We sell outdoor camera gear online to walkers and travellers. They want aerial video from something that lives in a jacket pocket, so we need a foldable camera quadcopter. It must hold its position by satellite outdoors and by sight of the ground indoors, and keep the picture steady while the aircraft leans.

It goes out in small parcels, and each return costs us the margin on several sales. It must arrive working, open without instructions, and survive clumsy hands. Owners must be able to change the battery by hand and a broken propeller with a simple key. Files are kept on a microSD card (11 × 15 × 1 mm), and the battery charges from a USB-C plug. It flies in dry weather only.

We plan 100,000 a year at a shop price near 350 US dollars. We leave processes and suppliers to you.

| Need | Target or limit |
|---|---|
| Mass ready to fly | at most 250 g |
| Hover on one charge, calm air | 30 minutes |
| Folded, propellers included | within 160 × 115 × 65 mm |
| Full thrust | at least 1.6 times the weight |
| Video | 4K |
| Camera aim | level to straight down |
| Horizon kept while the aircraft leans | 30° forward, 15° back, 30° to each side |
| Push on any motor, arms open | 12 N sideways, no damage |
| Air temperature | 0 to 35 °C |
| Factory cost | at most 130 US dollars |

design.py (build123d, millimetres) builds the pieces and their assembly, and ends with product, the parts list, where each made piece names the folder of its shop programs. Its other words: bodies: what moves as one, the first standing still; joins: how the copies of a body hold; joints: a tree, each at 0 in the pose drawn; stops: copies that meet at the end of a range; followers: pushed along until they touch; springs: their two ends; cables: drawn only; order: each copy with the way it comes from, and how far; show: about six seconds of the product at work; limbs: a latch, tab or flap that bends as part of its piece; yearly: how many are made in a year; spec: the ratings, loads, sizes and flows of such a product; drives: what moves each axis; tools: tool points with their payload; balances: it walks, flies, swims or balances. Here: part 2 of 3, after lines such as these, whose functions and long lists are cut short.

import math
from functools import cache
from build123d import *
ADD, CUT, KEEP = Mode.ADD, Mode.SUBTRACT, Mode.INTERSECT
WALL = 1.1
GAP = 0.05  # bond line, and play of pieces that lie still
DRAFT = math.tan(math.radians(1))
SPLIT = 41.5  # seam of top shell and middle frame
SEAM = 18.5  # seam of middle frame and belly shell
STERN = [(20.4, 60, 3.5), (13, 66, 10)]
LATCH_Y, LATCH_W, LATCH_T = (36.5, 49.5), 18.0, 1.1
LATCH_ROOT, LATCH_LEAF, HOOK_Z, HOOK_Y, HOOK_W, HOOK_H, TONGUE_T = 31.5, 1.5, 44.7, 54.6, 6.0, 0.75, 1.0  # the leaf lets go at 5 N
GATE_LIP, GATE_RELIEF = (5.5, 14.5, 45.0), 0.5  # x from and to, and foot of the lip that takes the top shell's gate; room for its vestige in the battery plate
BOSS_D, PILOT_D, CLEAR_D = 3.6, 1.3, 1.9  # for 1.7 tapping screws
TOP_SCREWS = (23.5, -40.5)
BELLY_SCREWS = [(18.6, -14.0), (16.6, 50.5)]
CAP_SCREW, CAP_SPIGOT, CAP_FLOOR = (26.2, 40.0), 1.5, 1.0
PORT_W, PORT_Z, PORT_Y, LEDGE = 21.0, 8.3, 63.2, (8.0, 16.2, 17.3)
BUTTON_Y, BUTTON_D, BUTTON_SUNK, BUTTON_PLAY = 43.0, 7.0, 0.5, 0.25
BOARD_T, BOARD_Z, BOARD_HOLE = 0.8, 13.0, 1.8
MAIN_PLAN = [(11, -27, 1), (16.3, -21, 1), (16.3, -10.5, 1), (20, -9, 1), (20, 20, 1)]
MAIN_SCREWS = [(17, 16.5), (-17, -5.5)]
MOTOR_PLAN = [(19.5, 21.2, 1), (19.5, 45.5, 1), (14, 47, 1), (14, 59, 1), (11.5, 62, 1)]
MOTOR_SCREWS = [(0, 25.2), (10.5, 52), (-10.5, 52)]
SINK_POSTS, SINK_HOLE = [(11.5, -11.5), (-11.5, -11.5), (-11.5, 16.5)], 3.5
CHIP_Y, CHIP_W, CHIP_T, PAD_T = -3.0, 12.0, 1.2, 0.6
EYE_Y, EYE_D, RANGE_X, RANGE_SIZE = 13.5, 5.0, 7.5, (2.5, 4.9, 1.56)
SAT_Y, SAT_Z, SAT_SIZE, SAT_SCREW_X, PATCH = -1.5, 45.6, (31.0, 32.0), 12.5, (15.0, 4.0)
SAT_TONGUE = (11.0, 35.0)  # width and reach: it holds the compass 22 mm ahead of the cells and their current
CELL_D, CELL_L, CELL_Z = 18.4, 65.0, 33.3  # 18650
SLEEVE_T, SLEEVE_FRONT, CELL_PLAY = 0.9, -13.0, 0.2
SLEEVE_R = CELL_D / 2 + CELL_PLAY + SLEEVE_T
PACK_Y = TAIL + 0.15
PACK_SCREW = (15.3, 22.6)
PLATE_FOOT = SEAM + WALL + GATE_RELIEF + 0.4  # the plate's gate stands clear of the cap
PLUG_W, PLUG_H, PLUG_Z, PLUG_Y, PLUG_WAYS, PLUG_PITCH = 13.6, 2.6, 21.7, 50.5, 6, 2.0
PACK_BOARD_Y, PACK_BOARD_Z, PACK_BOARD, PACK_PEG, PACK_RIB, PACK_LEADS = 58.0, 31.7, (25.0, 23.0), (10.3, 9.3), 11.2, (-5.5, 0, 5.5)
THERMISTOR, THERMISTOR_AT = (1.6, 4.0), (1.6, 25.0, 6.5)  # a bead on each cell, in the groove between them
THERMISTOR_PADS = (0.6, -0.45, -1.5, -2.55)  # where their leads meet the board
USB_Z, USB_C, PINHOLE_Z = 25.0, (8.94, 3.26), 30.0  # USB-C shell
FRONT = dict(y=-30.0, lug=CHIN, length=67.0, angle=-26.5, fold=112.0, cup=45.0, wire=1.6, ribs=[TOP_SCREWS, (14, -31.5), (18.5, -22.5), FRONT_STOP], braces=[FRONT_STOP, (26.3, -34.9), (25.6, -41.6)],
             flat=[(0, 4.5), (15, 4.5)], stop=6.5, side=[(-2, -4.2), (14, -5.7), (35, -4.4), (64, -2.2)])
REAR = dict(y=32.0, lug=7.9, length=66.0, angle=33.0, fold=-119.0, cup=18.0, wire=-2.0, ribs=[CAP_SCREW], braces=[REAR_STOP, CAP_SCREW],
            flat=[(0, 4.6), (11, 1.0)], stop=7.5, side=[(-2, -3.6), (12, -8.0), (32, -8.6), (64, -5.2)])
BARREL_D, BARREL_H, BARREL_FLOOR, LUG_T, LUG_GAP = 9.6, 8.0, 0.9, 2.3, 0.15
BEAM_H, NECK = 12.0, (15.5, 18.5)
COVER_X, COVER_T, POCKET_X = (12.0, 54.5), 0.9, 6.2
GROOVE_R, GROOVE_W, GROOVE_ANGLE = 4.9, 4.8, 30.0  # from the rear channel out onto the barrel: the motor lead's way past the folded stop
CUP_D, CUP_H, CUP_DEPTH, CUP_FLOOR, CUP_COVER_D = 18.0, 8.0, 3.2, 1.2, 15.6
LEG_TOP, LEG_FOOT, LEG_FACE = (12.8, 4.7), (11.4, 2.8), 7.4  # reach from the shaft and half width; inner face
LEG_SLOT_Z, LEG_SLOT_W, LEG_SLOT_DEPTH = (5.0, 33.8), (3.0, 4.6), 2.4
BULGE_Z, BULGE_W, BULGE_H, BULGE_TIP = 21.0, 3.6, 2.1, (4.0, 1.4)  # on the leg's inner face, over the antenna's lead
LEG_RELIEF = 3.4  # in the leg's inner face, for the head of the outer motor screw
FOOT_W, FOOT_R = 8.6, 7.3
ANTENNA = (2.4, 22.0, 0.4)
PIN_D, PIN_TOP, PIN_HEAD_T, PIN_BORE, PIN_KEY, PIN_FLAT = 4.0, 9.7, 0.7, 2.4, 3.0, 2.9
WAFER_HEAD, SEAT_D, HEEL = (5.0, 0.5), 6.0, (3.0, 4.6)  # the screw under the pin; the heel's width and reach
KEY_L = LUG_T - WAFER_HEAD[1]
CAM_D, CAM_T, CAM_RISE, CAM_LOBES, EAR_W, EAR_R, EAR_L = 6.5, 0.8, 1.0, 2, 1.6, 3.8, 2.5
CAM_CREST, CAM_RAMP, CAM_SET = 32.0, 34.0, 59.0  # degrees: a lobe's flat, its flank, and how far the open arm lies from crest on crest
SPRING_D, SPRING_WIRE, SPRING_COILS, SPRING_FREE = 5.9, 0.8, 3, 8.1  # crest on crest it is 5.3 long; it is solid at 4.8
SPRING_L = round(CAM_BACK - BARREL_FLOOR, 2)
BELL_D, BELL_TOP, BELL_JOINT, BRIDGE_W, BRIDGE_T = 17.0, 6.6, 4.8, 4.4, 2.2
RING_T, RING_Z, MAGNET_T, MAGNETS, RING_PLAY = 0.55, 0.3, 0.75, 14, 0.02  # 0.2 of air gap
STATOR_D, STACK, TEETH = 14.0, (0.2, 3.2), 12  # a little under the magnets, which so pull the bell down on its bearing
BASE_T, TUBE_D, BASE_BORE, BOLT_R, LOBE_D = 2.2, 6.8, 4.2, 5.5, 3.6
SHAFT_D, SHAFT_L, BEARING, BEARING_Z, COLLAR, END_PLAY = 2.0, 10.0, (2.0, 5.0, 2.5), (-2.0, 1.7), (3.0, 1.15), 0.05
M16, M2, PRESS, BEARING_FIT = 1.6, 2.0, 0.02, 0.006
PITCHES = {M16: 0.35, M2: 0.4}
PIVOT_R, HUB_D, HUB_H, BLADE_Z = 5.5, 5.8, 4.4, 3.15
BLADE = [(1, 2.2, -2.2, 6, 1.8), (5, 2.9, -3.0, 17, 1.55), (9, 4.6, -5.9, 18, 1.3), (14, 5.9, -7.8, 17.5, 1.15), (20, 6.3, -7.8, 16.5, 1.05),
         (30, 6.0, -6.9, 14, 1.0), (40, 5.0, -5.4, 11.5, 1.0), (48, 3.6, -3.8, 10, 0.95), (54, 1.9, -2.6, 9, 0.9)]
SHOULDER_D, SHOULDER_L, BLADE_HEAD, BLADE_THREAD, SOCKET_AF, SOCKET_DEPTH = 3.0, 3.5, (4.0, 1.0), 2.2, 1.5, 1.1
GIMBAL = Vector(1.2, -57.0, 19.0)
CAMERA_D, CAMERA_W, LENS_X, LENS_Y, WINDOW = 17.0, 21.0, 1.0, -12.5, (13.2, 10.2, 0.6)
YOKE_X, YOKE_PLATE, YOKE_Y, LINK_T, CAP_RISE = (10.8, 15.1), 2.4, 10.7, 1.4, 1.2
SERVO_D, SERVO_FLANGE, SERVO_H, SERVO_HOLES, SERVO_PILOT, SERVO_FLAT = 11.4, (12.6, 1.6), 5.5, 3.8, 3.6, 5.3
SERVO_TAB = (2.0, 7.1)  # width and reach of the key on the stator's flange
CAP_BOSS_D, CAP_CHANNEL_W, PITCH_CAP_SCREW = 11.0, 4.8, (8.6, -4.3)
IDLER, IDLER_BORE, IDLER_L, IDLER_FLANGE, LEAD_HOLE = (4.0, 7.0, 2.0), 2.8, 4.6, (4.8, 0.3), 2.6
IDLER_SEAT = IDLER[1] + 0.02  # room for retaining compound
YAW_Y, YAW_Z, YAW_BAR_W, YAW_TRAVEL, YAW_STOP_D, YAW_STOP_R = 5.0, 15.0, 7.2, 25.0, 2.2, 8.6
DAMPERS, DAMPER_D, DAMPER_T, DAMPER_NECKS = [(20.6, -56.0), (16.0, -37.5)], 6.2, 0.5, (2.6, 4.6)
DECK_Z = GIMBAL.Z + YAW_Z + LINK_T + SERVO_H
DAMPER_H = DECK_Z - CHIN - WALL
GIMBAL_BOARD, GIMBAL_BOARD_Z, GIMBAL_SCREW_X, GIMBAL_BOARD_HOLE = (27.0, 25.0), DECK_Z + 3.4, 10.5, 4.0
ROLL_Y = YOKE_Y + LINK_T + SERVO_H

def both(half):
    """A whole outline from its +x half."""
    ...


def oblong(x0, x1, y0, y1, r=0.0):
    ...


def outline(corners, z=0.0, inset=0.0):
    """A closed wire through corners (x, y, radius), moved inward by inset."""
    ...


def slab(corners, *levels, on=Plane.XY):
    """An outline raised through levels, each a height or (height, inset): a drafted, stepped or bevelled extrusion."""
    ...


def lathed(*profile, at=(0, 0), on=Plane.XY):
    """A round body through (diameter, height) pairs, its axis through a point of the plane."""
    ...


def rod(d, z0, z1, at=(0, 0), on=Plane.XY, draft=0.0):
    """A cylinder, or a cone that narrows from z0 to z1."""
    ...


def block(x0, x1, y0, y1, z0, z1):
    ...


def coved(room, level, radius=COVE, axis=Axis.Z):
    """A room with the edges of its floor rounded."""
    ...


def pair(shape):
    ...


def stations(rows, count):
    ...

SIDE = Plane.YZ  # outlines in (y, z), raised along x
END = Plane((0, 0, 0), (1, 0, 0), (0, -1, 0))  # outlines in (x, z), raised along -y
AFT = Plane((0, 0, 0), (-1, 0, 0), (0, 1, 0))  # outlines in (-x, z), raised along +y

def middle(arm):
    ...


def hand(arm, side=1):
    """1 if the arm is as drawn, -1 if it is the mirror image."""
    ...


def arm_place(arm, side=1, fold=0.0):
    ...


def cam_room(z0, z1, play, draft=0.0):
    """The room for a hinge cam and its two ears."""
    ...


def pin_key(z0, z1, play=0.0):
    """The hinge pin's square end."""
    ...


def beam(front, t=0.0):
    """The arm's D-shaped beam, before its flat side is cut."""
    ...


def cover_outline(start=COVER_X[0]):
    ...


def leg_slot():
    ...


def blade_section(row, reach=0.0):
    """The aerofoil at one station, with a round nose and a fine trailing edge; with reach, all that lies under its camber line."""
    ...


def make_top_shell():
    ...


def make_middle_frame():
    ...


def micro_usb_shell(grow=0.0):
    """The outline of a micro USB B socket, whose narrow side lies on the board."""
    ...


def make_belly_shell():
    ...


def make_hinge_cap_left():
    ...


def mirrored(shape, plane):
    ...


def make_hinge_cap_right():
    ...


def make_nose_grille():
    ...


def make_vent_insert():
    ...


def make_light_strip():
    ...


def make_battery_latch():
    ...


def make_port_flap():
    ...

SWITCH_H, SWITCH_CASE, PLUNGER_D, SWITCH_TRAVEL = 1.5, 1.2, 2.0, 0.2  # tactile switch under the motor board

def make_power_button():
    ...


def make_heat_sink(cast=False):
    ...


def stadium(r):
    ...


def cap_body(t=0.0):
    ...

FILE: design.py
@cache
def make_battery_cap():
    x, z = PACK_SCREW
    w, h = USB_C
    y = STERN[1][1]
    with BuildPart() as inside:
        add(pair(rod(BOSS_D - 0.2, PACK_Y + WALL, y, at=(x, z), on=AFT, draft=-DRAFT)))
        add(pair(slab(oblong(PACK_RIB, PACK_RIB + 1.2, 34, 39), PACK_BOARD_Y + BOARD_T, (y, -0.1), on=AFT)))
        add(cap_body(WALL / 2), mode=KEEP)
    with BuildPart() as part:
        add(cap_body())
        add(cap_body(WALL + 0.05), mode=CUT)
        add(inside.part)
        add(pair(rod(1.1, PACK_Y, PACK_Y + 4.9, at=(x, z), on=AFT)), mode=CUT)
        add(slab(oblong(-w / 2, w / 2, USB_Z - h / 2, USB_Z + h / 2, h / 2 - 0.1), (y - 4, -0.1), (y + 1, -0.1), on=AFT), mode=CUT)
        add(rod(1.0, y - 4, y + 1, at=(0, PINHOLE_Z), on=AFT), mode=CUT)
        add(pack_tongue(GAP), mode=CUT)  # room for the tongue's root
    return part.part


TONGUE_Z = HOOK_Z + LATCH_T + 0.1


def pack_tongue(play=0.0):
    w = HOOK_W / 2 + 1.7 + play
    return block(-w, w, HOOK_Y - 3.75, PACK_Y + 0.5 + play, TONGUE_Z, TONGUE_Z + TONGUE_T + play)


def latch_eye(z0, z1):
    return block(-HOOK_W / 2 - 0.3, HOOK_W / 2 + 0.3, HOOK_Y - 2.25, HOOK_Y + 0.4, z0, z1)


@cache
def make_battery_plate():
    plug = oblong(-PLUG_W / 2, PLUG_W / 2, SEAM, PLUG_Z + PLUG_H / 2)
    inner, lead_z = SLEEVE_R - SLEEVE_T - GAP, CELL_Z + THERMISTOR_AT[2]
    x0, x1, z = GATE_LIP
    with BuildPart() as part:
        add(block(-30, 30, PACK_Y, PACK_Y + WALL, PLATE_FOOT, 60))
        add(block(x0 - WALL, x1 + WALL, PACK_Y + GATE_RELIEF, PACK_Y + GATE_RELIEF + WALL, z - GATE_RELIEF - WALL, 60))  # it steps back behind the top shell's gate
        add(block(x0, x1, PACK_Y - 1, PACK_Y + GATE_RELIEF, z - GATE_RELIEF, 60), mode=CUT)
        add(cap_body(WALL + 0.1), mode=KEEP)
        add(slab(stadium(inner), (PACK_Y - 1.8, 0.2), (PACK_Y + 0.1, 0), on=AFT.shift_origin((0, 0, CELL_Z))))  # spigot for the sleeve
        add(slab(stadium(inner), (PACK_Y - 2, 1.3), (PACK_Y, 1.35), on=AFT.shift_origin((0, 0, CELL_Z))), mode=CUT)
        add(pack_tongue())  # the eye that the latch hooks into
        add(latch_eye(TONGUE_Z - 1, TONGUE_Z + 2), mode=CUT)
        add(pair(block(PACK_RIB, PACK_RIB + 1.2, PACK_Y + 0.5, PACK_BOARD_Y, 25, 39)))  # seats and pegs for the board
        add(pair(rod(BOARD_HOLE - 0.1, PACK_Y + 0.5, PACK_BOARD_Y + BOARD_T + 0.4, at=(PACK_PEG[0], PACK_BOARD_Z + PACK_PEG[1]), on=AFT)))
        add(slab(plug, (PACK_Y - 1, -GAP), (PACK_Y + 2, -GAP), on=AFT), mode=CUT)
        add([rod(3.0, PACK_Y - 1, PACK_Y + 3, at=(x, CELL_Z), on=AFT) for x in PACK_LEADS], mode=CUT)  # cell leads
        add(slab(oblong(THERMISTOR_PADS[-1] - 0.7, THERMISTOR_PADS[0] + 0.7, lead_z - 0.7, lead_z + 0.7, 0.6), -PACK_Y - 3, 1 - PACK_Y, on=END), mode=CUT)
        add(pair(rod(1.6, PACK_Y - 1, PACK_Y + 2, at=PACK_SCREW, on=AFT)), mode=CUT)
    return part.part


STRAP = (24.0, 5.0, 0.3)


def make_cell_strap():
    l, w, t = STRAP
    with BuildPart() as part:
        with BuildSketch():
            RectangleRounded(l, w, 1)
            Circle(0.8, mode=CUT)
        extrude(amount=t)
    return part.part


# ---------------------------------------------------------------- arms and hinges


def arm_channel(arm):
    """The wire channel that opens to the flat side, with ledges for the cover."""
    flat = arm["flat"][1][1]
    with BuildPart() as part:
        add(slab(cover_outline(POCKET_X), (-6.5, -0.05), (9, 0.25), on=END))
        if arm is REAR:
            add(slab(oblong(GROOVE_R, GROOVE_R + 3.5, -GROOVE_W / 2, GROOVE_W / 2, 0.6), (-5, -0.1), (5, 0.1), on=END.rotated((0, 0, GROOVE_ANGLE))))
        add(beam(arm is FRONT, WALL), mode=KEEP)
        add(slab(cover_outline(), (-6.5, -GAP), (COVER_T - flat, -GAP), on=END))
        for x in (24, 37, 50):
            add([slab(oblong(x - 0.5, x + 0.5, s * 2.4, s * 6), (COVER_T - flat, 0.05), (9, -0.1), on=END) for s in (1, -1)], mode=CUT)
    return part.part


def leg(arm):
    """The front arm's leg, which carries the antenna."""
    floor, rim, length = -middle(arm), arm["cup"] - middle(arm), arm["length"]
    def plan(z, reach, w, face):
        return outline([(length + face, -w, 0.4), (length + reach - 1.6, -w, 1), (length + reach, -0.45 * w, 1.5), (length + reach, 0.45 * w, 1.5),
                        (length + reach - 1.6, w, 1), (length + face, w, 0.4)], z)
    (reach, w), (foot, foot_w) = LEG_TOP, LEG_FOOT
    shank = lambda z, face: plan(z, reach + (foot - reach) * z / floor, w + (foot_w - w) * z / floor, face)
    return Solid.make_loft([shank(floor, LEG_FACE), shank(-7, LEG_FACE - 0.32), shank(0, LEG_FACE - 0.4), plan(1.4, reach - 0.1, w - 0.05, LEG_FACE - 0.2),
                            plan(rim - 0.7, 10, w - 0.7, LEG_FACE - 0.15)], ruled=True)


def leg_plane(arm):
    """Outlines in (y, height over the floor), raised from the leg's inner face into it."""
    return Plane((arm["length"] + LEG_FACE, 0, -middle(arm)), (0, 1, 0), (1, 0, 0))


def wire_slot(arm):
    rim, length = arm["cup"] - middle(arm), arm["length"]
    return slab(oblong(COVER_X[1] - 0.8, length - 5, arm["wire"] - 1.5, arm["wire"] + 1.5, 0.5), (-BEAM_H / 2 - 0.5, -0.1), (rim - 0.9, 0.05))


@cache
def arm_body(front):
    arm = FRONT if front else REAR
    length, rim, floor, h = arm["length"], arm["cup"] - middle(arm), -middle(arm), BARREL_H / 2
    (x0, y0), (x1, y1) = arm["flat"]
    motor, seat = (length, 0), rim - CUP_DEPTH
    with BuildPart() as part:
        add(beam(front))
        add(slab([(x0, y0, 0), (x1 - 1e-3 * (y0 == y1), y1, 0), (70, y1, 0), (70, -12, 0), (0, -12, 0)] if y0 != y1 else oblong(0, 70, -12, y1), -8, 8), mode=KEEP)
        for s in (1, -1):  # the neck passes between the lugs
            add(slab([(-5, s * h, 0), (NECK[0], s * h, 0), (2 * NECK[1] - NECK[0], s * (BEAM_H - h), 0), (-5, s * 9, 0)], -12, 12, on=END), mode=CUT)
        add(slab([(length - 12.2, BEAM_H / 2 + 0.5, 0), (length - 8.8, rim - 0.15, 0), (length, rim - 0.15, 0), (length, 9, 0)], -12, 12, on=END), mode=CUT)
        add(slab([(length - 12.5, -BEAM_H / 2 - 0.5, 0), (length - 7.5, rim - CUP_H + 0.15, 0), (length, rim - CUP_H + 0.15, 0), (length, -9, 0)], -12, 12, on=END), mode=CUT)
        add(lathed((BARREL_D - 0.14, -h), (BARREL_D, 0), (BARREL_D - 0.14, h)))
        add(lathed((CUP_D - 0.9, rim - CUP_H), (CUP_D - 0.1, rim - CUP_H + 0.4), (CUP_D, 0), (CUP_D - 0.15, rim), at=motor))
        ledge = rim - CUP_H + COVER_T
        under = lathed((CUP_COVER_D, ledge - 5), (CUP_COVER_D - 0.1, ledge), (CUP_COVER_D - 0.7, ledge), (CUP_COVER_D - 0.8, seat - CUP_FLOOR), at=motor)
        add(coved(under, seat - CUP_FLOOR, CUP_FLOOR / 4), mode=CUT)  # as round as the screws' heads allow
        if front:
            add(leg(arm))
            with BuildPart(mode=Mode.PRIVATE) as flare:
                add(rod(CUP_D - 0.3, rim - CUP_H + 0.5, -10, at=motor, draft=DRAFT))
                add(rod(CUP_COVER_D, rim - CUP_H + 1, -11, at=motor, draft=-DRAFT), mode=CUT)
                add(slab(both([(3.7, -9.5, 0), (5.2, rim - CUP_H - 0.6, 3), (7.8, rim - CUP_H + 0.6, 0)]), length, length + 12, on=SIDE), mode=KEEP)
            add(flare.part)
            add(rod(LEG_RELIEF, seat - CUP_FLOOR, floor + LEG_SLOT_Z[1] - 0.5, at=(length + BOLT_R, 0), draft=-DRAFT / 1.5), mode=CUT)
            add(slab(leg_slot(), (-1, -GAP), (LEG_SLOT_DEPTH, -GAP), on=leg_plane(arm)) - slab(oblong(-3, 3, 0, LEG_SLOT_Z[0] + 1.5), COVER_T, 4, on=leg_plane(arm)), mode=CUT)
        else:
            with BuildPart(mode=Mode.PRIVATE) as foot:
                add(rod(CUP_D - 0.06, -0.1, floor, at=motor, draft=DRAFT / 1.5))
                add(rod(2 * FOOT_R, 0, floor - 1, at=motor, draft=-DRAFT / 1.5), mode=CUT)
                add(slab(oblong(length, length + 12, -FOOT_W / 2, FOOT_W / 2), (floor, 0.5), 0), mode=KEEP)
            add(foot.part)
        add(coved(rod(CUP_D - 2, rim + 1, seat, at=motor, draft=DRAFT), seat), mode=CUT)
        with Locations((length, 0, 0)):
            Hole(2.2)
            with PolarLocations(BOLT_R, 3):
                Hole(0.9)
        add(arm_channel(arm), mode=CUT)
        add(wire_slot(arm), mode=CUT)
        add(cam_room(h + 0.1, BARREL_FLOOR - h, 0.1, DRAFT / 2), mode=CUT)  # it opens upward: spring and cam drop in and stay
        add(lathed((PIN_D + 0.15, -h - 0.1), (PIN_D + 0.15, h - 0.3), (CAM_D + 0.1, h - 0.3), (CAM_D + 0.9, h + 0.1)), mode=CUT)
    return part.part


def make_front_arm_left():
    return arm_body(True)


def make_front_arm_right():
    return mirrored(arm_body(True), Plane.XZ)


def make_rear_arm_left():
    return mirrored(arm_body(False), Plane.XZ)


def make_rear_arm_right():
    return arm_body(False)


def make_arm_cover():
    with BuildPart() as part:
        add(slab(cover_outline(), 0, COVER_T))
    return part.part


def leg_channel():
    """The way of the antenna's lead through the leg cover and up inside its bulge."""
    return slab(both([(0.8, 2, 0), (0.8, 0.8 - BULGE_H, 0.7)]), LEG_SLOT_Z[1] - 5, FRONT["cup"], on=AFT)


def make_leg_cover():
    (tip_l, tip_w), top = BULGE_TIP, FRONT["cup"] - CUP_H - 0.1
    arch = lambda w, h: both([(w / 2, 2, 0), (w / 2, -h, w / 2 - 0.1)])
    with BuildPart() as part:
        add(slab(arch(BULGE_W, BULGE_H), (BULGE_Z - 0.5, 1.0), (BULGE_Z + 0.3, 0.35), BULGE_Z + 1.6, top, on=AFT))
        add(slab(arch(tip_w, tip_w), (BULGE_Z - tip_l, 0.35), BULGE_Z - tip_l + 0.6, BULGE_Z + 1, on=AFT))
        add([block(-3, 3, 0, top + 1, 0.2, 3), block(-3, 3, LEG_SLOT_Z[1] - 0.1, top + 1, -0.45, 3)], mode=CUT)
        add(slab(leg_slot(), 0, COVER_T))
        add(leg_channel(), mode=CUT)
    return part.part


def make_motor_cover():
    """It closes the cup from below. Its rim is cut back for leg or foot, and notched for the antenna's lead."""
    with BuildPart() as part:
        with BuildSketch():
            Circle(CUP_COVER_D / 2 - 2 * GAP)
            with Locations((CUP_D / 2, 0)):
                Rectangle(CUP_D, FOOT_W + 1, mode=CUT)
            Circle(FOOT_R - 2 * GAP)
            with Locations((CUP_D / 2, 0)):
                Rectangle(CUP_D - 2 * (LEG_FACE - 0.45), CUP_D, mode=CUT)
                Rectangle(CUP_D - 2 * (LEG_FACE - BULGE_H), 1.4, mode=CUT)
        extrude(amount=COVER_T)
    return part.part


def cam_lobe(base, way):
    """One lobe of a face cam, standing on a level and pointing up (1) or down (-1). Its flanks are helical."""
    def wedge(share):
        half = math.radians(CAM_CREST / 2 + CAM_RAMP * (1 - share))
        corners = ((1, -1), (CAM_D + 1, -1), (CAM_D + 1, 1), (1, 1))
        return Wire.make_polygon([(r * math.cos(half), side * r * math.sin(half), base + way * share * CAM_RISE) for r, side in corners])
    return Solid.make_loft([wedge(k / 4) for k in range(5)]) & rod(CAM_D - 0.04, base - 2, base + 2)


def make_hinge_pin(moulded=False):
    """Its square end sits in the lower lug and takes a screw from below; its head is the fixed cam, and sits in the upper lug."""
    under = PIN_TOP - PIN_HEAD_T
    with BuildPart() as part:
        add(lathed((PIN_D - 0.8, -KEY_L), (PIN_D, 0.4 - KEY_L), (PIN_D, 0)))
        add(pin_key(-KEY_L, 0), mode=KEEP)
        add(lathed((PIN_D, 0), (PIN_D + 0.04, under), (CAM_D, under), (CAM_D, PIN_TOP - 0.35), (CAM_D - 0.7, PIN_TOP)))
        add(block(-CAM_D, CAM_D, PIN_FLAT, CAM_D, under - 1, PIN_TOP), mode=CUT)  # the gate's stub stays inside the head's circle
        with PolarLocations(0, CAM_LOBES):
            add(cam_lobe(under, -1))
        hole = M2 - 0.7 if moulded else M2
        add(lathed((hole, -KEY_L), (hole, 2), (PIN_BORE - 0.1, 2), (PIN_BORE, PIN_TOP)), mode=CUT)
    return part.part


def make_hinge_cam():
    """The sliding cam. Its ears reach down beside the spring, so they are in the barrel's slots before it is squeezed. z = 0 is its back."""
    with BuildPart() as part:
        add(cam_room(-EAR_L, CAM_T, 0))
        add([rod(SPRING_D + 0.2, -EAR_L, 0), *pair(block(EAR_W / 2, CAM_D, -CAM_D, CAM_D, -EAR_L, 0))], mode=CUT)
        with PolarLocations(0, CAM_LOBES):
            add(cam_lobe(CAM_T, 1))
        add(rod(PIN_D + 0.15, -1, 5), mode=CUT)
    return part.part


def make_hinge_spring():
    with BuildPart() as part:
        with BuildSketch():
            Circle(SPRING_D / 2)
            Circle(SPRING_D / 2 - SPRING_WIRE, mode=CUT)
        extrude(amount=SPRING_L)
    return part.part


# ---------------------------------------------------------------- rotors


def base_plan():
    points = []
    for k in range(3):
        a = math.radians(120 * k)
        points += [((BOLT_R + LOBE_D / 2) * math.cos(a) - s * LOBE_D / 2 * math.sin(a), (BOLT_R + LOBE_D / 2) * math.sin(a) + s * LOBE_D / 2 * math.cos(a), LOBE_D / 2 - 0.15) for s in (-1, 1)]
        points.append((3.7 * math.cos(a + math.pi / 3), 3.7 * math.sin(a + math.pi / 3), 3))
    return points


TUBE_TOP, SPIGOT_END = BEARING_Z[1] + BEARING[2], BELL_JOINT - 1


def make_motor_base(cast=False):
    low, (lower, upper), d = -CUP_DEPTH, BEARING_Z, BEARING[1] - BEARING_FIT
    with BuildPart() as part:
        add(slab(base_plan(), low, (low + BASE_T, 0.08)))
        if cast:
            add(lathed((TUBE_D + 0.8, low + BASE_T - 0.1), (TUBE_D + 0.6, STACK[0]), (TUBE_D + 0.4, TUBE_TOP)))
            add(lathed((3.9, low - 0.1), (3.3, 1), (3.9, TUBE_TOP + 0.1)), mode=CUT)
        else:
            add(lathed((TUBE_D + 0.8, low + BASE_T - 0.1), (TUBE_D + 0.6, STACK[0]), (TUBE_D - 0.03, STACK[0]), (TUBE_D - 0.03, TUBE_TOP - 0.2), (TUBE_D - 0.43, TUBE_TOP)))
            add(lathed((d + 0.4, low), (d, low + 0.2), (d, lower + BEARING[2]), (BASE_BORE, lower + BEARING[2]), (BASE_BORE, upper), (d, upper), (d, TUBE_TOP - 0.2), (d + 0.4, TUBE_TOP)), mode=CUT)
            with PolarLocations(BOLT_R, 3):
                Hole(M16 / 2)
    return part.part


def make_motor_bell(cast=False):
    """Spigot, shoulder and shaft hole are cut in one chucking. With its magnets on, it is balanced to G2.5 by putty inside the spigot"""
    inner = BELL_D - 2 * RING_T
    under, stock = BELL_TOP - BRIDGE_T, 0.15 * cast
    spigot, shoulder = inner - RING_PLAY + 2 * stock, BELL_JOINT - stock
    with BuildPart() as part:
        add(lathed((spigot - 0.3 * (not cast), SPIGOT_END), (spigot, SPIGOT_END + 0.15), (spigot, shoulder), (BELL_D, shoulder), (BELL_D - 0.05, BELL_TOP - 0.4), (BELL_D - 0.8, BELL_TOP)))
        add(lathed((inner - 2.1, SPIGOT_END - 0.1), (inner - 2.2, under)), mode=CUT)
        for s in (1, -1):  # cooling openings beside the bridge
            add(lathed((inner - 2.2, under - 0.1), (inner - 1.2, BELL_TOP + 0.1)) & slab(oblong(-9, 9, s * BRIDGE_W / 2, s * 9), (under - 0.1, 0.1), (BELL_TOP + 0.1, 0)), mode=CUT)
        add(lathed((2.9, TUBE_TOP), (3.6, under + 0.1)))
        if not cast:
            Hole((SHAFT_D - PRESS) / 2)
            with Locations((0, 0, BELL_TOP)), PolarLocations(PIVOT_R, 2):
                CounterBoreHole(M2 / 2, M2 / 2 + GAP, PITCHES[M2], BRIDGE_T)  # the counterbore clears the screw's unthreaded neck
    return part.part


def make_stator():
    z0, z1 = STACK
    with BuildPart() as part:
        with BuildSketch(Plane.XY.offset(z0)):
            Circle(STATOR_D / 2)
            Circle(STATOR_D / 2 - 0.5, mode=CUT)
            with PolarLocations(STATOR_D / 2, TEETH, start_angle=180 / TEETH):
                Rectangle(2, 0.9, mode=CUT)
            with PolarLocations(5.2, TEETH):
                Rectangle(3, 1)
            Circle(4.1)
            Circle(TUBE_D / 2, mode=CUT)
        extrude(amount=z1 - z0)
        with PolarLocations(0, TEETH):
            add(slab(oblong(-0.95, 0.95, z0 - 0.7, z1 + 0.7, 0.8), 4.2, (6.3, -0.2), on=SIDE))  # windings
    return part.part


def make_magnet_ring():
    r = BELL_D / 2 - RING_T
    with BuildPart() as part:
        with BuildSketch(Plane.XY.offset(RING_Z)):
            Circle(BELL_D / 2)
            Circle(r, mode=CUT)
        extrude(amount=BELL_JOINT - RING_Z)
        with BuildSketch(Plane.XY.offset(RING_Z)):
            with PolarLocations(r - MAGNET_T / 2 + 0.05, MAGNETS):
                Rectangle(MAGNET_T + 0.1, 2.5)
        extrude(amount=STACK[1] + 0.3 - RING_Z)
    return part.part


def bearing_ring(size, outer):
    """A ball bearing: its outer ring with all that lies between the races, or its inner ring."""
    bore, d, w = size
    race = bore + 0.3 * (d - bore)
    with BuildPart() as part:
        add(rod(d if outer else race, 0, w))
        add(lathed((d - 0.9, 0), (d - 0.9, 0.1), (race + 0.1, 0.1), (race + 0.1, w - 0.1), (d - 0.9, w - 0.1), (d - 0.9, w)) if outer else rod(bore, 0, w), mode=CUT)
    return part.part


def make_shaft_collar():
    """It is pressed on over a feeler of END_PLAY with the shaft's top on the anvil, so no force passes the balls."""
    d, h = COLLAR
    with BuildPart() as part:
        add(rod(d, 0, h))
        add(rod(SHAFT_D - PRESS, 0, h), mode=CUT)
    return part.part


@cache
def make_blade_ccw():
    """It turns anticlockwise seen from above. z = 0 is the bell's top."""
    head_d, head_h = BLADE_HEAD
    with BuildPart() as part:
        add(Solid.make_loft([blade_section(row) for row in stations(BLADE, 22)]))
        add(lathed((HUB_D - 0.1, GAP), (HUB_D, BLADE_Z), (HUB_D - 0.05, HUB_H - 0.3), (HUB_D - 0.5, HUB_H)))
        add(lathed((SHOULDER_D + 0.25, 0), (SHOULDER_D + 0.2, SHOULDER_L - 0.15), (head_d + 0.2, SHOULDER_L - 0.15), (head_d + 0.25, HUB_H + 1)), mode=CUT)
    return part.part


def make_blade_cw():
    return mirrored(make_blade_ccw(), Plane.XZ)


def make_blade_screw():
    d, h = BLADE_HEAD
    top = SHOULDER_L + h
    with BuildPart() as part:
        add(lathed((M2 - 0.4, -BLADE_THREAD), (M2, -BLADE_THREAD + 0.2), (M2, 0), (SHOULDER_D, 0), (SHOULDER_D, SHOULDER_L), (d, SHOULDER_L), (d, top - 0.25), (d - 0.5, top)))
        with BuildSketch(Plane.XY.offset(top)):
            RegularPolygon(SOCKET_AF / 2, 6, major_radius=False)
        extrude(amount=-SOCKET_DEPTH, mode=CUT)
    return part.part


# ---------------------------------------------------------------- gimbal


def servo_part(rotor):
    """Gimbal motor with Hall sensors. z = 0 is the stator's mounting face, the rotor's lies at SERVO_H."""
    d, t = SERVO_FLANGE
    with BuildPart() as part:
        if rotor:
            add(lathed((SERVO_D, t + 0.2), (SERVO_D, SERVO_H), (SERVO_PILOT, SERVO_H), (SERVO_PILOT, SERVO_H + 0.5)))
            add(rod(SERVO_D - 2, t, SERVO_H - 1.7), mode=CUT)
            add(rod(2.9, 0.1, SERVO_H))
            add(block(-4, 4, SERVO_FLAT, 8, 0, 8), mode=CUT)
            add(lathed((2.1, 0), (2.1, SERVO_H - 1), (3.1, SERVO_H + 0.5)), mode=CUT)
        else:
            add([lathed((d, 0), (d, t), (4.8, t), (4.8, SERVO_H - 1.8)), block(-SERVO_TAB[0] / 2, SERVO_TAB[0] / 2, 0, SERVO_TAB[1], 0, t)])
            with PolarLocations(0, 9):
                add(slab(oblong(-0.8, 0.8, t + 0.3, SERVO_H - 1.9, 0.5), 2.2, 4.4, on=SIDE))
            add(rod(3.0, -1, 8), mode=CUT)
        add([rod(M16, *((SERVO_H - 1.7, SERVO_H + 1) if rotor else (-1, t)), at=(s * SERVO_HOLES, 0)) for s in (1, -1)], mode=CUT)
    return part.part


YAW_AT = (GIMBAL.X, GIMBAL.Y + YAW_Y)


@cache
def make_gimbal_base():
    (x0, y0), (x1, y1) = DAMPERS
    lug, tab = DAMPER_NECKS[1] / 2 + 1.1, SERVO_TAB[0] / 2 + GAP
    plan = both([(7, y0 - 5.5, 4), (x0 + lug, y0 - lug, 3), (x0 + lug, y0 + lug + 0.2, 3), (14, y0 + 7, 4), (14, y1 - 6, 3), (x1 + lug + 0.2, y1 - 2.8, 3), (x1 + lug, y1 + lug, 3)])
    stop = math.radians(YAW_TRAVEL) + math.asin((YAW_BAR_W + YAW_STOP_D) / 2 / YAW_STOP_R)
    with BuildPart() as part:
        add(slab(plan, DECK_Z, DECK_Z + WALL))
        add(rod(SERVO_FLANGE[0] + 2.6, DECK_Z - 0.8, DECK_Z + 0.1, at=YAW_AT))
        add(lathed((SERVO_FLANGE[0] + 0.6, DECK_Z - 0.9), (SERVO_FLANGE[0] + 0.1, DECK_Z - 0.5), (SERVO_FLANGE[0] + 0.1, DECK_Z), at=YAW_AT), mode=CUT)
        add(block(YAW_AT[0] - tab, YAW_AT[0] + tab, YAW_AT[1], YAW_AT[1] - 9, DECK_Z - 1, DECK_Z), mode=CUT)
        for s in (1, -1):  # the yaw arm's bar swings between two posts
            at = (YAW_AT[0] + s * YAW_STOP_R * math.sin(stop), YAW_AT[1] + YAW_STOP_R * math.cos(stop))
            add(lathed((YAW_STOP_D, GIMBAL.Z + YAW_Z + 0.3), (YAW_STOP_D, GIMBAL.Z + YAW_Z + LINK_T), (YAW_STOP_D + 0.3, DECK_Z + 0.1), at=at))
        add(slab(oblong(YAW_AT[0] - 5.8, YAW_AT[0] + 5.8, YAW_AT[1] - 2.6, YAW_AT[1] + 2.6, 2), DECK_Z + 0.5, DECK_Z + LINK_T))
        add(pair(rod(BOSS_D, DECK_Z + 0.5, GIMBAL_BOARD_Z, at=(GIMBAL_SCREW_X, YAW_AT[1]), draft=DRAFT)))
        add(pair(rod(1.1, DECK_Z - 1, GIMBAL_BOARD_Z + 1, at=(GIMBAL_SCREW_X, YAW_AT[1]))), mode=CUT)
        add(rod(3.0, DECK_Z - 1, DECK_Z + 2, at=YAW_AT), mode=CUT)
        add([rod(1.8, DECK_Z - 1, DECK_Z + 2, at=(YAW_AT[0] + s * SERVO_HOLES, YAW_AT[1])) for s in (1, -1)], mode=CUT)
        add([h for at in DAMPERS for h in pair(rod(DAMPER_NECKS[1], DECK_Z - 1, DECK_Z + 2, at=at))], mode=CUT)
        add(slab(oblong(-9, 9, y1 - 6.3, y1, 1), DECK_Z - 1, DECK_Z + 2), mode=CUT)
    return part.part


def damper_bore():
    """The damper's inner profile (radius, z, corner radius), from the top down."""
    r, neck, top = DAMPER_D / 2 - DAMPER_T, DAMPER_NECKS[1] / 2 - DAMPER_T, DAMPER_H + WALL + 1
    return [(neck, top, 0), (neck, DAMPER_H - 0.95, 0.8), (r, DAMPER_H - 2.35, 1.5), (r, 1.45, 0.4), (0.65, 0.8, 0.3), (0.65, -WALL - 1, 0)]


def revolved(corners):
    return Solid.revolve(Face(Plane.XZ.from_local_coords(outline(corners))), 360, Axis.Z)


def make_damper():
    """A hollow pear of 30 Shore A whose floor dishes, 0.4 N/mm: the gimbal bounces at 42 Hz, a quarter of the rotors' speed in hover.
    z = 0 is the face that stands on the middle frame's floor."""
    h, r, (low, high) = DAMPER_H, DAMPER_D / 2, (d / 2 for d in DAMPER_NECKS)
    foot = [(low - 0.1, -WALL - 1), (low + 0.5, -WALL - 0.3), (low + 0.5, -WALL), (low, -WALL), (low, 0), (low + 0.4, 0), (low + 0.4, 0.6)]
    head = [(high, h - 0.8), (high + 0.4, h - 0.5), (high + 0.4, h), (high, h), (high, h + WALL), (high + 0.5, h + WALL), (high + 0.5, h + WALL + 0.3), (high, h + WALL + 1)]
    with BuildPart() as part:
        add(revolved([*((*p, 0) for p in foot), (r, 1.08, 0.9), (r, h - 2.2, 2), *((*p, 0) for p in head), *damper_bore()]))
    return part.part


@cache
def make_yaw_arm(cast=False):
    top, back, r = YAW_Z + LINK_T, ROLL_Y + LINK_T, SERVO_FLANGE[0] / 2
    with BuildPart() as part:
        add(rod(SERVO_D + 0.4, top, YAW_Z, at=(0, YAW_Y), draft=2 * DRAFT))
        add(slab(oblong(-YAW_BAR_W / 2, YAW_BAR_W / 2, YAW_Y, back + 0.3), (YAW_Z, 0.06), top))
        with BuildPart(mode=Mode.PRIVATE) as post:
            add(rod(2 * r + 0.4, ROLL_Y, back + 1, on=AFT))
            add(slab(both([(3.2, 0, 0), (3.5, top - 0.1, 0)]), ROLL_Y, back + 1, on=AFT))
            add(slab([(ROLL_Y, -8, 0), (back, -8, 0), (back, r + 1, 0), (back + 0.25, top, 0), (ROLL_Y, top, 0)], -8, 8, on=SIDE), mode=KEEP)
        add(post.part)
        add(pair(slab([(ROLL_Y + 0.1, YAW_Z - 5, 0), (ROLL_Y + 0.1, YAW_Z + 0.1, 0), (ROLL_Y - 4, YAW_Z + 0.1, 0)], 2, 3.1, on=SIDE)))  # gussets
        add(rod(3.2, ROLL_Y - 1, back + 1, on=AFT), mode=CUT)
        add(rod(3.2, ROLL_Y - 1, back + 1, at=(0, YAW_Z - 3.2), on=AFT), mode=CUT)  # harness
        if not cast:
            add(rod(SERVO_PILOT + 0.1, YAW_Z - 1, top + 1, at=(0, YAW_Y)), mode=CUT)
            add([rod(1.8, YAW_Z - 1, top + 1, at=(s * SERVO_HOLES, YAW_Y)) for s in (1, -1)], mode=CUT)
            add([rod(1.8, ROLL_Y - 1, back + 1, at=(s * SERVO_HOLES, 0), on=AFT) for s in (1, -1)], mode=CUT)
    return part.part


def cheek_plan():
    """Side view of the yoke's two housings: round about the pitch axis, tapering to the cross bar."""
    r, back, taper = CAMERA_D / 2, YOKE_Y + LINK_T, math.radians(10)
    z = lambda y: r / math.cos(taper) - y * math.tan(taper)
    return [(-r, -z(-r), r - 0.02), (back, -z(back), 1.5), (back, z(back), 1.5), (-r, z(-r), r - 0.02)]


CAP_X = YOKE_X[1] - WALL
LEAD_Y = YOKE_Y - 1.3  # where the leads pass through the housings

@cache
def make_roll_yoke(cast=False):
    (x0, x1), back = YOKE_X, YOKE_Y + LINK_T
    plate = x0 + YOKE_PLATE
    with BuildPart() as part:
        add(slab(cheek_plan(), (-x1, 0.35), -x1 + 0.35, x1 - 0.35, (x1, 0.35), on=SIDE))
        add(slab(oblong(-x0, x0, -12, YOKE_Y, 0.6), (-9, -0.16), 0, (9, -0.16)), mode=CUT)
        add(pair(slab(cheek_plan(), (plate, 1.15), (x1 + 0.1, 1.0), on=SIDE)), mode=CUT)
        add(pair(rod(LEAD_HOLE, x0 - 1.5, x1, at=(LEAD_Y - 0.3, 0), on=SIDE)), mode=CUT)
        add(lathed((SERVO_D + 0.5, x0 - 1), (SERVO_D + 0.5, plate - SERVO_FLANGE[1]), (SERVO_FLANGE[0] + 0.1, plate - SERVO_FLANGE[1]), (SERVO_FLANGE[0] + 0.2, x1), on=SIDE), mode=CUT)
        add(slab(oblong(0, SERVO_TAB[1] + 0.1, -SERVO_TAB[0] / 2, SERVO_TAB[0] / 2), (plate - SERVO_FLANGE[1], -GAP), (plate + 0.1, -2 * GAP), on=SIDE), mode=CUT)  # it clocks the stator
        add(rod(2.8, CAP_X, plate - 0.1, at=PITCH_CAP_SCREW, on=SIDE, draft=-3 * DRAFT))
        add(rod(IDLER[1] - 0.3 if cast else IDLER_SEAT, -x1, -x0 + 1, on=SIDE), mode=CUT)
        if not cast:
            add(rod(1.1, x0 - 0.5, x1, at=PITCH_CAP_SCREW, on=SIDE), mode=CUT)
            add(rod(SERVO_PILOT + 0.1, YOKE_Y - 1, back + 1, on=AFT), mode=CUT)
            add([rod(1.8, YOKE_Y - 1, back + 1, at=(0, s * SERVO_HOLES), on=AFT) for s in (1, -1)], mode=CUT)
    return part.part


def make_idler_cap():
    with BuildPart() as part:
        add(slab(cheek_plan(), (0, 1.13), (WALL, 1.13)))
    return part.part


def pitch_boss(t=0.0):
    """A round boss over the motor, and a channel that runs aft from it over the lead."""
    (z0, foot), (z1, top) = levels = (WALL - 0.1 - 1.1 * t, t), (WALL + CAP_RISE - t, 0.5 + 0.8 * t)
    return lathed((CAP_BOSS_D - 2 * foot, z0), (CAP_BOSS_D - 2 * top, z1)) + slab(oblong(0, YOKE_Y - 0.4, -CAP_CHANNEL_W / 2, CAP_CHANNEL_W / 2, 1.6), *levels)


def make_pitch_cap():
    with BuildPart() as part:
        add(slab(cheek_plan(), (0, 1.13), (WALL, 1.13)))
        add(pitch_boss())
        add([pitch_boss(WALL), rod(1.6, -1, 4, at=PITCH_CAP_SCREW)], mode=CUT)
    return part.part


def make_idler_pin():
    """z = 0 is the face of its flange that lies on the bearing's inner ring."""
    d, (flange, t) = IDLER[0] + BEARING_FIT, IDLER_FLANGE
    with BuildPart() as part:
        add(lathed((d - 0.4, -IDLER_L), (d, 0.2 - IDLER_L), (d, 0), (flange, 0), (flange, t)))
        add(rod(IDLER_BORE, -5, 1), mode=CUT)
    return part.part


def snout(t=0.0):
    w, h, _ = WINDOW
    oval = lambda y, w, h: END.from_local_coords(outline(oblong(LENS_X - w / 2, LENS_X + w / 2, -h / 2, h / 2, h / 2 - 0.4), -y, t))
    return Solid.make_loft([oval(-2, w + 4.6, h + 5.2), oval(-8, w + 3.4, h + 3.6), oval(LENS_Y - t, w + 1.5, h + 1.5)], ruled=True)


@cache
def camera_body(t=0.0):
    r, x = CAMERA_D / 2 - t, CAMERA_W / 2 - t
    with BuildPart() as part:
        add(rod(2 * r, -x - 1, x + 1, on=SIDE))
        add(slab(oblong(-x, x, -12, 12), (-10, 0.15), 0, (10, 0.15), on=AFT), mode=KEEP)
        add(snout(t))
    return part.part


PITCH_FACE = YOKE_X[0] + YOKE_PLATE - SERVO_H
MODULE = (8.6, 5.0, 7.0)  # sensor holder's side and depth, lens barrel
CASE_PEGS, CASE_PEG = [(-6.6, 6.2), (-6.6, -6.2)], (1.2, 1.5)  # they line up the case's halves


def camera_seats():
    """The room for the idler pin, and for the pitch motor's rotor with its flat, down to a shoulder."""
    x = CAMERA_W / 2
    rotor = lathed((SERVO_D - 2, PITCH_FACE - 1.3), (SERVO_D - 2, PITCH_FACE), (SERVO_D + 0.1, PITCH_FACE), (SERVO_D + 0.1, x + 1), on=SIDE)
    return [rod(IDLER[0] + 0.04, -x - 1, -x + 3, on=SIDE), rotor - block(0, 20, SERVO_FLAT + GAP, 9, -9, 9)]


@cache
def camera_case():
    x = CAMERA_W / 2
    w, h, t = WINDOW
    with BuildPart() as part:
        add(camera_body())
        add(camera_body(WALL), mode=CUT)
        for seat in (oblong(-x + 0.5, -x + 2.3, -3.4, 3.4), oblong(PITCH_FACE - 0.9, x - 0.5, -9, 9)):  # seats of idler pin and rotor
            add(slab(seat, (-9, -0.12), 0, (12, -0.16), on=END) & camera_body(WALL / 2))
        add([lathed((3.7, -8), (3.5, 0), (3.7, 8), at=at, on=END) & camera_body(WALL / 2) for at in CASE_PEGS])
        add(camera_seats(), mode=CUT)
        add(slab(oblong(LENS_X - w / 2, LENS_X + w / 2, -h / 2, h / 2, h / 2 - 0.4), (-LENS_Y - t - 0.1, -GAP), (-LENS_Y + 1, -GAP), on=END), mode=CUT)
    return part.part


def make_camera_front():
    w, h, t = WINDOW
    with BuildPart() as part:
        add(camera_case())
        split(bisect_by=Plane.XZ)
        add(block(-12, 12, LENS_Y + t + 0.1, LENS_Y + t + 0.1 + WALL, -9, 9) & snout(0.3))  # the wall behind the window, which holds the lens
        add(rod(MODULE[2] + 0.1, 8, 14, at=(LENS_X, 0), on=END), mode=CUT)
        for x, s in ((LENS_X + dx, s) for dx in (-3, 3) for s in (1, -1)):  # four ribs hold the sensor's square body level
            rib = slab(oblong(x - 0.7, x + 0.7, s * (MODULE[0] / 2 + 0.03), s * 9), (0.2, 0.2), 0.7, 3, (12, -0.1), on=END)
            add(rib & camera_body(WALL / 2) & block(-9, 9, LENS_Y + 1.2, 0, -9, 9))
        add([lathed((CASE_PEG[0] + 0.5, -0.1), (CASE_PEG[0] + GAP, 0.2), (CASE_PEG[0] + GAP, CASE_PEG[1] + 0.3), at=at, on=END) for at in CASE_PEGS], mode=CUT)
    return part.part


def make_camera_back():
    with BuildPart() as part:
        add(camera_case())
        split(bisect_by=Plane.XZ, keep=Keep.BOTTOM)
        d, length = CASE_PEG
        add([lathed((d, -0.1), (d, length - 0.3), (d - 0.3, length), at=at, on=END) for at in CASE_PEGS])
    return part.part


def make_camera_window():
    w, h, t = WINDOW
    with BuildPart() as part:
        add(slab(oblong(LENS_X - w / 2, LENS_X + w / 2, -h / 2, h / 2, h / 2 - 0.4), -LENS_Y - t - GAP, -LENS_Y - GAP, on=END))
    return part.part


def make_camera_module():
    side, depth, barrel = MODULE
    front = -LENS_Y - WINDOW[2] - 0.3
    with BuildPart() as part:
        add(lathed((barrel + 1, 2), (barrel + 1, front - 0.9), (barrel, front - 0.9), (barrel, front), (3.4, front), (2.4, front - 0.4), at=(LENS_X, 0), on=END))
        add(slab(oblong(LENS_X - side / 2, LENS_X + side / 2, -side / 2, side / 2, 0.6), 3 - depth, 3, on=END))
        add(block(LENS_X - 5, LENS_X + 5, depth - 3, depth - 2.2, -5.5, 5.5))  # sensor board with the inertial unit
    return part.part


# ---------------------------------------------------------------- boards


def bare_board(plan, holes, lead_holes=()):
    with BuildPart() as part:
        add(slab(plan, 0, BOARD_T))
        with Locations(*holes):
            Hole(BOARD_HOLE / 2)
        for at, d in lead_holes:
            with Locations(at):
                Hole(d / 2)
    return part.part


def centred(size, r=1.0):
    return oblong(-size[0] / 2, size[0] / 2, -size[1] / 2, size[1] / 2, r)


SAT_PLAN = [(SAT_TONGUE[0] / 2, -SAT_TONGUE[1], 1.5), (SAT_TONGUE[0] / 2, -SAT_SIZE[1] / 2, 1), *centred(SAT_SIZE)[1:3]]
# Outline, screw holes and holes for leads of each board
BOARDS = {"main": (both(MAIN_PLAN), MAIN_SCREWS + SINK_POSTS),
          "motor": (both(MOTOR_PLAN), MOTOR_SCREWS),
          "satellite": (both(SAT_PLAN), [(SAT_SCREW_X, 0), (-SAT_SCREW_X, 0)]),
          "gimbal": (centred(GIMBAL_BOARD), [(GIMBAL_SCREW_X, 0), (-GIMBAL_SCREW_X, 0)], [((GIMBAL.X, 0), GIMBAL_BOARD_HOLE)]),
          "battery": (centred(PACK_BOARD), [PACK_PEG, (-PACK_PEG[0], PACK_PEG[1])])}


def make_main_board():
    return bare_board(*BOARDS["main"])


def make_motor_board():
    return bare_board(*BOARDS["motor"])


def make_satellite_board():
    return bare_board(*BOARDS["satellite"])


def make_gimbal_board():
    return bare_board(*BOARDS["gimbal"])


def make_battery_board():
    return bare_board(*BOARDS["battery"])


# ---------------------------------------------------------------- bought parts; those on boards stand on z = 0


def make_screw(d, length, head_d, head_h, tip):
    """Pan head screw with a cross recess."""
    with BuildPart() as part:
        add(lathed((0.3 if tip > 0.5 else 0.75 * d, -length), (d, tip - length), (d, 0), (head_d, 0), (head_d, 0.45 * head_h), (0.65 * head_d, head_h)))
        with BuildSketch(Plane.XY.offset(head_h)):
            Rectangle(0.55 * head_d, 0.35)
            Rectangle(0.35, 0.55 * head_d)
        extrude(amount=-0.55 * head_h, mode=CUT)
    return part.part


def brick(w, l, h, r=0.2, mouth=None):
    """A part's case, with a mouth (w, l, depth) in its top."""
    with BuildPart() as part:
        add(slab(centred((w, l), r), 0, h))
        if mouth:
            add(slab(centred(mouth, min(r, mouth[1] / 2 - 0.1)), h - mouth[2], h + 1), mode=CUT)
    return part.part


def side_socket(w, l, h, mouth):
    """A socket whose mouth (w, h, depth) looks to +y."""
    with BuildPart() as part:
        add(block(-w / 2, w / 2, -l / 2, l / 2, 0, h))
        add(block(-mouth[0] / 2, mouth[0] / 2, l / 2 - mouth[2], l, (h - mouth[1]) / 2, (h + mouth[1]) / 2), mode=CUT)
    return part.part


def make_cell():
    with BuildPart() as part:
        add(lathed((CELL_D - 0.8, 0), (CELL_D, 0.5), (CELL_D, CELL_L - 1.7), (CELL_D - 0.8, CELL_L - 1.2), (6.6, CELL_L - 1.2), (6.6, CELL_L)))
    return part.part


def blade_rows(w, y0, y1, z0, z1):
    return [block(x - w / 2, x + w / 2, y0, y1, z0, z1) for x in ((k - (PLUG_WAYS - 1) / 2) * PLUG_PITCH for k in range(PLUG_WAYS))]


def make_pack_connector():
    with BuildPart() as part:
        add(slab(centred((PLUG_W, PLUG_H), 0), 0, PACK_BOARD_Y - PLUG_Y))
        add(blade_rows(0.5, -0.9, 0.9, PACK_BOARD_Y - PLUG_Y - 4.5, 10), mode=CUT)
    return part.part


PLUG_FOOT, PLUG_REACH = 3.0, 4.6  # its head reaches back over the card socket


def make_battery_plug():
    z = PLUG_Z - BOARD_Z - BOARD_T
    with BuildPart() as part:
        add(slab(centred((PLUG_W + 0.6, PLUG_FOOT), 0.3), 0, z + 0.8))
        add(block(-PLUG_W / 2, PLUG_W / 2, 0, PLUG_REACH, z - 2, z + 0.8))
        add(blade_rows(0.45, 0, PLUG_REACH + 4.2, z - 0.6, z + 0.6))
    return part.part


def make_usb_c_socket():
    (w, h), length = USB_C, 6.3
    with BuildPart() as part:
        add(slab(centred(USB_C, h / 2 - 0.1), 0, length))
        add(slab(centred((8.34, 2.56), 1.2), 0.6, length + 1), mode=CUT)  # USB-C mouth
        add(block(-3.35, 3.35, -0.35, 0.35, 0.5, length - 1))
    return part.part


MICRO_USB_L = 5.4


def make_micro_usb_socket():
    """Its mouth, 6.9 x 1.85, looks to +y. It stands out of the recess's wall, so that a plug with the standard's 10.6 x 8.5 grip goes home."""
    with BuildPart() as part:
        add(slab(micro_usb_shell(), -MICRO_USB_L / 2, MICRO_USB_L / 2, on=AFT))
        add(slab(micro_usb_shell(-0.3), MICRO_USB_L / 2 - 4, MICRO_USB_L, on=AFT), mode=CUT)
    return part.part


def make_link_switch():
    with BuildPart() as part:
        add(block(-3.3, 3.3, -1.4, 1.4, 0, 1.4))
        add(block(0.2, 1.4, 1, 2.9, 0.3, 1.2))
    return part.part


def make_power_switch():
    with BuildPart() as part:
        add(brick(4, 3, SWITCH_CASE))
        add(rod(PLUNGER_D + GAP, SWITCH_CASE / 3 - SWITCH_TRAVEL, SWITCH_H), mode=CUT)
    return part.part


def make_down_camera():
    with BuildPart() as part:
        add(slab(centred((5.6, 5.6), 0.3), 0, 2))
        add(lathed((EYE_D, 1), (EYE_D, 5.2), (2.4, 5.2), (1.6, 4.9)))
    return part.part


SHIELD = (20.0, 20.0, 2.0)


def make_shield():
    w, l, h = SHIELD
    with BuildPart() as part:
        add(slab(centred((w, l), 0.5), 0, h))
        add(slab(centred((w - 0.4, l - 0.4), 0.3), -1, h - 0.2), mode=CUT)
    return part.part


# Where the parts that are pieces of their own stand on their boards: x, y
SOCKET_H, TALL_SOCKET_H, SLIM_SOCKET_H, COAX_H = 3.0, 8.0, 1.0, 2.2  # the tall plugs stand through the middle frame's floor, where a gripper takes them
MAIN_TOP = dict(shield=(0, 2), link=(0, 16.5), gimbal=(-4.7, -22), satellite=(4.7, -22), antenna=(11.2, -21))
MOTOR_TOP = dict(link=(0, 29.6), rear=(17, 26.4), front=(17, 34.8), plug=(0, PLUG_Y - 0.1 - PLUG_REACH), card=(0, 54.75))
MOTOR_UNDER = dict(usb=(0, PORT_Y + 0.3 - MICRO_USB_L / 2), link=(7.6, 60.6), power=(0, BUTTON_Y))
SAT_SOCKET, GIMBAL_SOCKET = (0, -22.5), (-4.2, 10.2)
GIMBAL_TOP = dict(yaw=(-5.4, -3.2), roll=(1.2, -4.2), pitch=(6.4, -3.2), camera=(-1.4, 4.4))


# ---------------------------------------------------------------- places

ARMS = {"front left": (FRONT, 1), "front right": (FRONT, -1), "rear left": (REAR, 1), "rear right": (REAR, -1)}
BLADE_ANGLE = {"front left": 63, "front right": 115, "rear left": 110, "rear right": 75}
SPIN = {"front left": 1, "front right": -1, "rear left": -1, "rear right": 1}  # 1: anticlockwise from above
FLIP = Rot(180, 0, 0)
UP, DOWN, AHEAD, ASTERN = [0, 0, 1], [0, 0, -1], [0, -1, 0], [0, 1, 0]
TOP = BOARD_Z + BOARD_T


def hinge_at(name, z, turn=0.0):
    """On the hinge's axis, z over the lower lug's seat, turned the way that the arm folds."""
    arm, side = ARMS[name]
    return arm_place(arm, side, math.copysign(turn, arm["fold"])) * Pos(0, 0, z - BARREL_H / 2)


def stator_at(name, z=0.0):
    arm, side = ARMS[name]
    return arm_place(arm, side) * Pos(arm["length"], 0, arm["cup"] - middle(arm) + z)


def rotor_at(name, z=0.0):
    return Location(stator_at(name, z).position, (0, 0, BLADE_ANGLE[name]))


def blade_at(name, k):
    return rotor_at(name, BELL_TOP) * Rot(0, 0, 180 * k) * Pos(PIVOT_R, 0, 0)


def cover_at(name):
    arm, side = ARMS[name]
    h = hand(arm, side)
    return arm_place(arm, side) * Pos(0, h * arm["flat"][1][1], 0) * Rot(90 * h, 0, 0)


def leg_at(name, depth):
    return arm_place(*ARMS[name]) * Location(leg_plane(FRONT)) * Pos(0, 0, depth)


def facing(at, z_dir, x_dir=(1, 0, 0)):
    return Location(Plane(at, x_dir, z_dir))


def on_gimbal(x, y, z, z_dir=UP, x_dir=(1, 0, 0)):
    return facing(GIMBAL + Vector(x, y, z), z_dir, x_dir)


YAW_MOTOR = on_gimbal(0, YAW_Y, DECK_Z - GIMBAL.Z, DOWN)
ROLL_MOTOR = on_gimbal(0, ROLL_Y, 0, AHEAD)
PITCH_MOTOR = on_gimbal(YOKE_X[0] + YOKE_PLATE, 0, 0, (-1, 0, 0), (0, 0, 1))
SERVOS = [YAW_MOTOR, ROLL_MOTOR, PITCH_MOTOR]
IDLER_AT = on_gimbal(-YOKE_X[0], 0, 0, (-1, 0, 0), (0, 1, 0))
CELL_FRONT = SLEEVE_FRONT + SLEEVE_T + STRAP[2] + 0.1
FRONTS = ["front left", "front right"]

if __name__ == "__main__":
    shell_screw, board_screw, m16_screw = make_screw(1.7, 5, 3.2, 1.4, 1.36), make_screw(1.4, 4, 2.7, 1.15, 1.12), make_screw(M16, 3, 3.2, 1.3, 0.19)
    arm_cover, leg_cover, motor_cover, antenna = make_arm_cover(), make_leg_cover(), make_motor_cover(), brick(*ANTENNA)
    pin, cam, spring, hinge_screw = make_hinge_pin(), make_hinge_cam(), make_hinge_spring(), make_screw(M2, 3, *WAFER_HEAD, 0.24)
    base, stator, bell, magnets, collar = make_motor_base(), make_stator(), make_motor_bell(), make_magnet_ring(), make_shaft_collar()
    outer_ring, inner_ring = bearing_ring(BEARING, True), bearing_ring(BEARING, False)
    slip = SHAFT_D - BEARING_FIT  # g5: it slides through the inner rings by hand
    shaft = lathed((slip - 0.4, 0), (slip, 0.2), (slip, SHAFT_L - 0.2), (slip - 0.4, SHAFT_L))
    blade_ccw, blade_cw, blade_screw = make_blade_ccw(), make_blade_cw(), make_blade_screw()
    servo_stator, servo_rotor, damper, cell = servo_part(False), servo_part(True), make_damper(), make_cell()
    lead_socket, tall_socket, signal_socket = brick(3.6, 5, SOCKET_H), brick(3.6, 5, TALL_SOCKET_H), brick(8.6, 3, SOCKET_H)
    coax_socket, servo_socket, thermistor = lathed((2.6, 0), (2.6, 0.4), (2, 0.4), (2, COAX_H)), brick(3.2, 1.8, SLIM_SOCKET_H), rod(THERMISTOR[0], 0, THERMISTOR[1])
    assembly = Compound(children=[
        Pos() * make_middle_frame(),  # Middle frame-1
        Pos() * make_top_shell(),  # Top shell-1
        Pos() * make_belly_shell(),  # Belly shell-1
        Pos() * make_hinge_cap_left(),  # Left hinge cap-1
        Pos() * make_hinge_cap_right(),  # Right hinge cap-1
        Pos() * make_nose_grille(),  # Nose grille-1
        Pos() * make_vent_insert(),  # Vent insert-1
        Pos() * make_light_strip(),  # Light strip-1
        Pos() * make_battery_latch(),  # Battery latch-1
        Pos() * make_port_flap(),  # Port flap-1
        Pos(0, BUTTON_Y, 0) * make_power_button(),  # Power button-1
        *[Pos(s * x, y, SEAM) * shell_screw for x, y in BELLY_SCREWS for s in (1, -1)],  # Shell screw
        *[Pos(s * CAP_SCREW[0], CAP_SCREW[1], SEAM + CAP_SPIGOT + CAP_FLOOR) * shell_screw for s in (1, -1)],  # Shell screw
        *[Pos(s * TOP_SCREWS[0], TOP_SCREWS[1], SPLIT - 5.5) * FLIP * shell_screw for s in (1, -1)],  # Shell screw
        Pos() * make_heat_sink(),  # Heat sink-1
        Pos(0, 0, BOARD_Z) * make_main_board(),  # Main board-1
        Pos(0, CHIP_Y, BOARD_Z) * FLIP * brick(CHIP_W, CHIP_W, CHIP_T),  # Video processor-1
        Pos(0, CHIP_Y, BOARD_Z - CHIP_T) * FLIP * brick(CHIP_W - 1, CHIP_W - 1, PAD_T),  # Thermal pad-1
        Pos(0, EYE_Y, BOARD_Z) * FLIP * make_down_camera(),  # Downward camera-1
        Pos(RANGE_X, EYE_Y, BOARD_Z) * FLIP * brick(*RANGE_SIZE),  # Range sensor-1
        Pos(*MAIN_TOP["shield"], TOP) * make_shield(),  # Shield can-1
        *[Pos(s * MAIN_TOP["antenna"][0], MAIN_TOP["antenna"][1], TOP) * coax_socket for s in (1, -1)],  # Antenna socket
        *[Pos(*MAIN_TOP[k], TOP) * signal_socket for k in ("link", "gimbal", "satellite")],  # Signal socket
        Pos(0, 0, BOARD_Z) * make_motor_board(),  # Motor board-1
        Pos(*MOTOR_TOP["link"], TOP) * signal_socket,  # Signal socket-4
        *[Pos(s * MOTOR_TOP["rear"][0], MOTOR_TOP["rear"][1], TOP) * lead_socket for s in (1, -1)],  # Motor socket
        *[Pos(s * MOTOR_TOP["front"][0], MOTOR_TOP["front"][1], TOP) * tall_socket for s in (1, -1)],  # Tall motor socket
        Pos(*MOTOR_TOP["plug"], TOP) * make_battery_plug(),  # Battery plug-1
        Pos(*MOTOR_TOP["card"], TOP) * side_socket(14, 14.5, 1.8, (11.2, 1.0, 13.4)),  # Card socket-1
        Pos(*MOTOR_UNDER["usb"], BOARD_Z) * Rot(0, 180, 0) * make_micro_usb_socket(),  # Micro USB socket-1
        Pos(*MOTOR_UNDER["link"], BOARD_Z) * Rot(0, 180, 0) * make_link_switch(),  # Link switch-1
        Pos(*MOTOR_UNDER["power"], BOARD_Z) * FLIP * make_power_switch(),  # Power switch-1
        Pos(*MOTOR_UNDER["power"], BOARD_Z) * FLIP * rod(PLUNGER_D, SWITCH_CASE / 3, SWITCH_H),  # Switch plunger-1
        Pos(0, SAT_Y, SAT_Z) * make_satellite_board(),  # Satellite board-1
        Pos(0, SAT_Y, SAT_Z + BOARD_T) * brick(PATCH[0], *PATCH, 1.5),  # Patch antenna-1
        Pos(SAT_SOCKET[0], SAT_Y + SAT_SOCKET[1], SAT_Z) * FLIP * signal_socket,  # Signal socket-5
        *[Pos(*at, TOP) * board_screw for at in MAIN_SCREWS + MOTOR_SCREWS],  # Board screw
        *[Pos(s * SAT_SCREW_X, SAT_Y, SAT_Z) * FLIP * board_screw for s in (1, -1)],  # Board screw
        *[Pos(s * GIMBAL_SCREW_X, YAW_AT[1], GIMBAL_BOARD_Z + BOARD_T) * board_screw for s in (1, -1)],  # Board screw
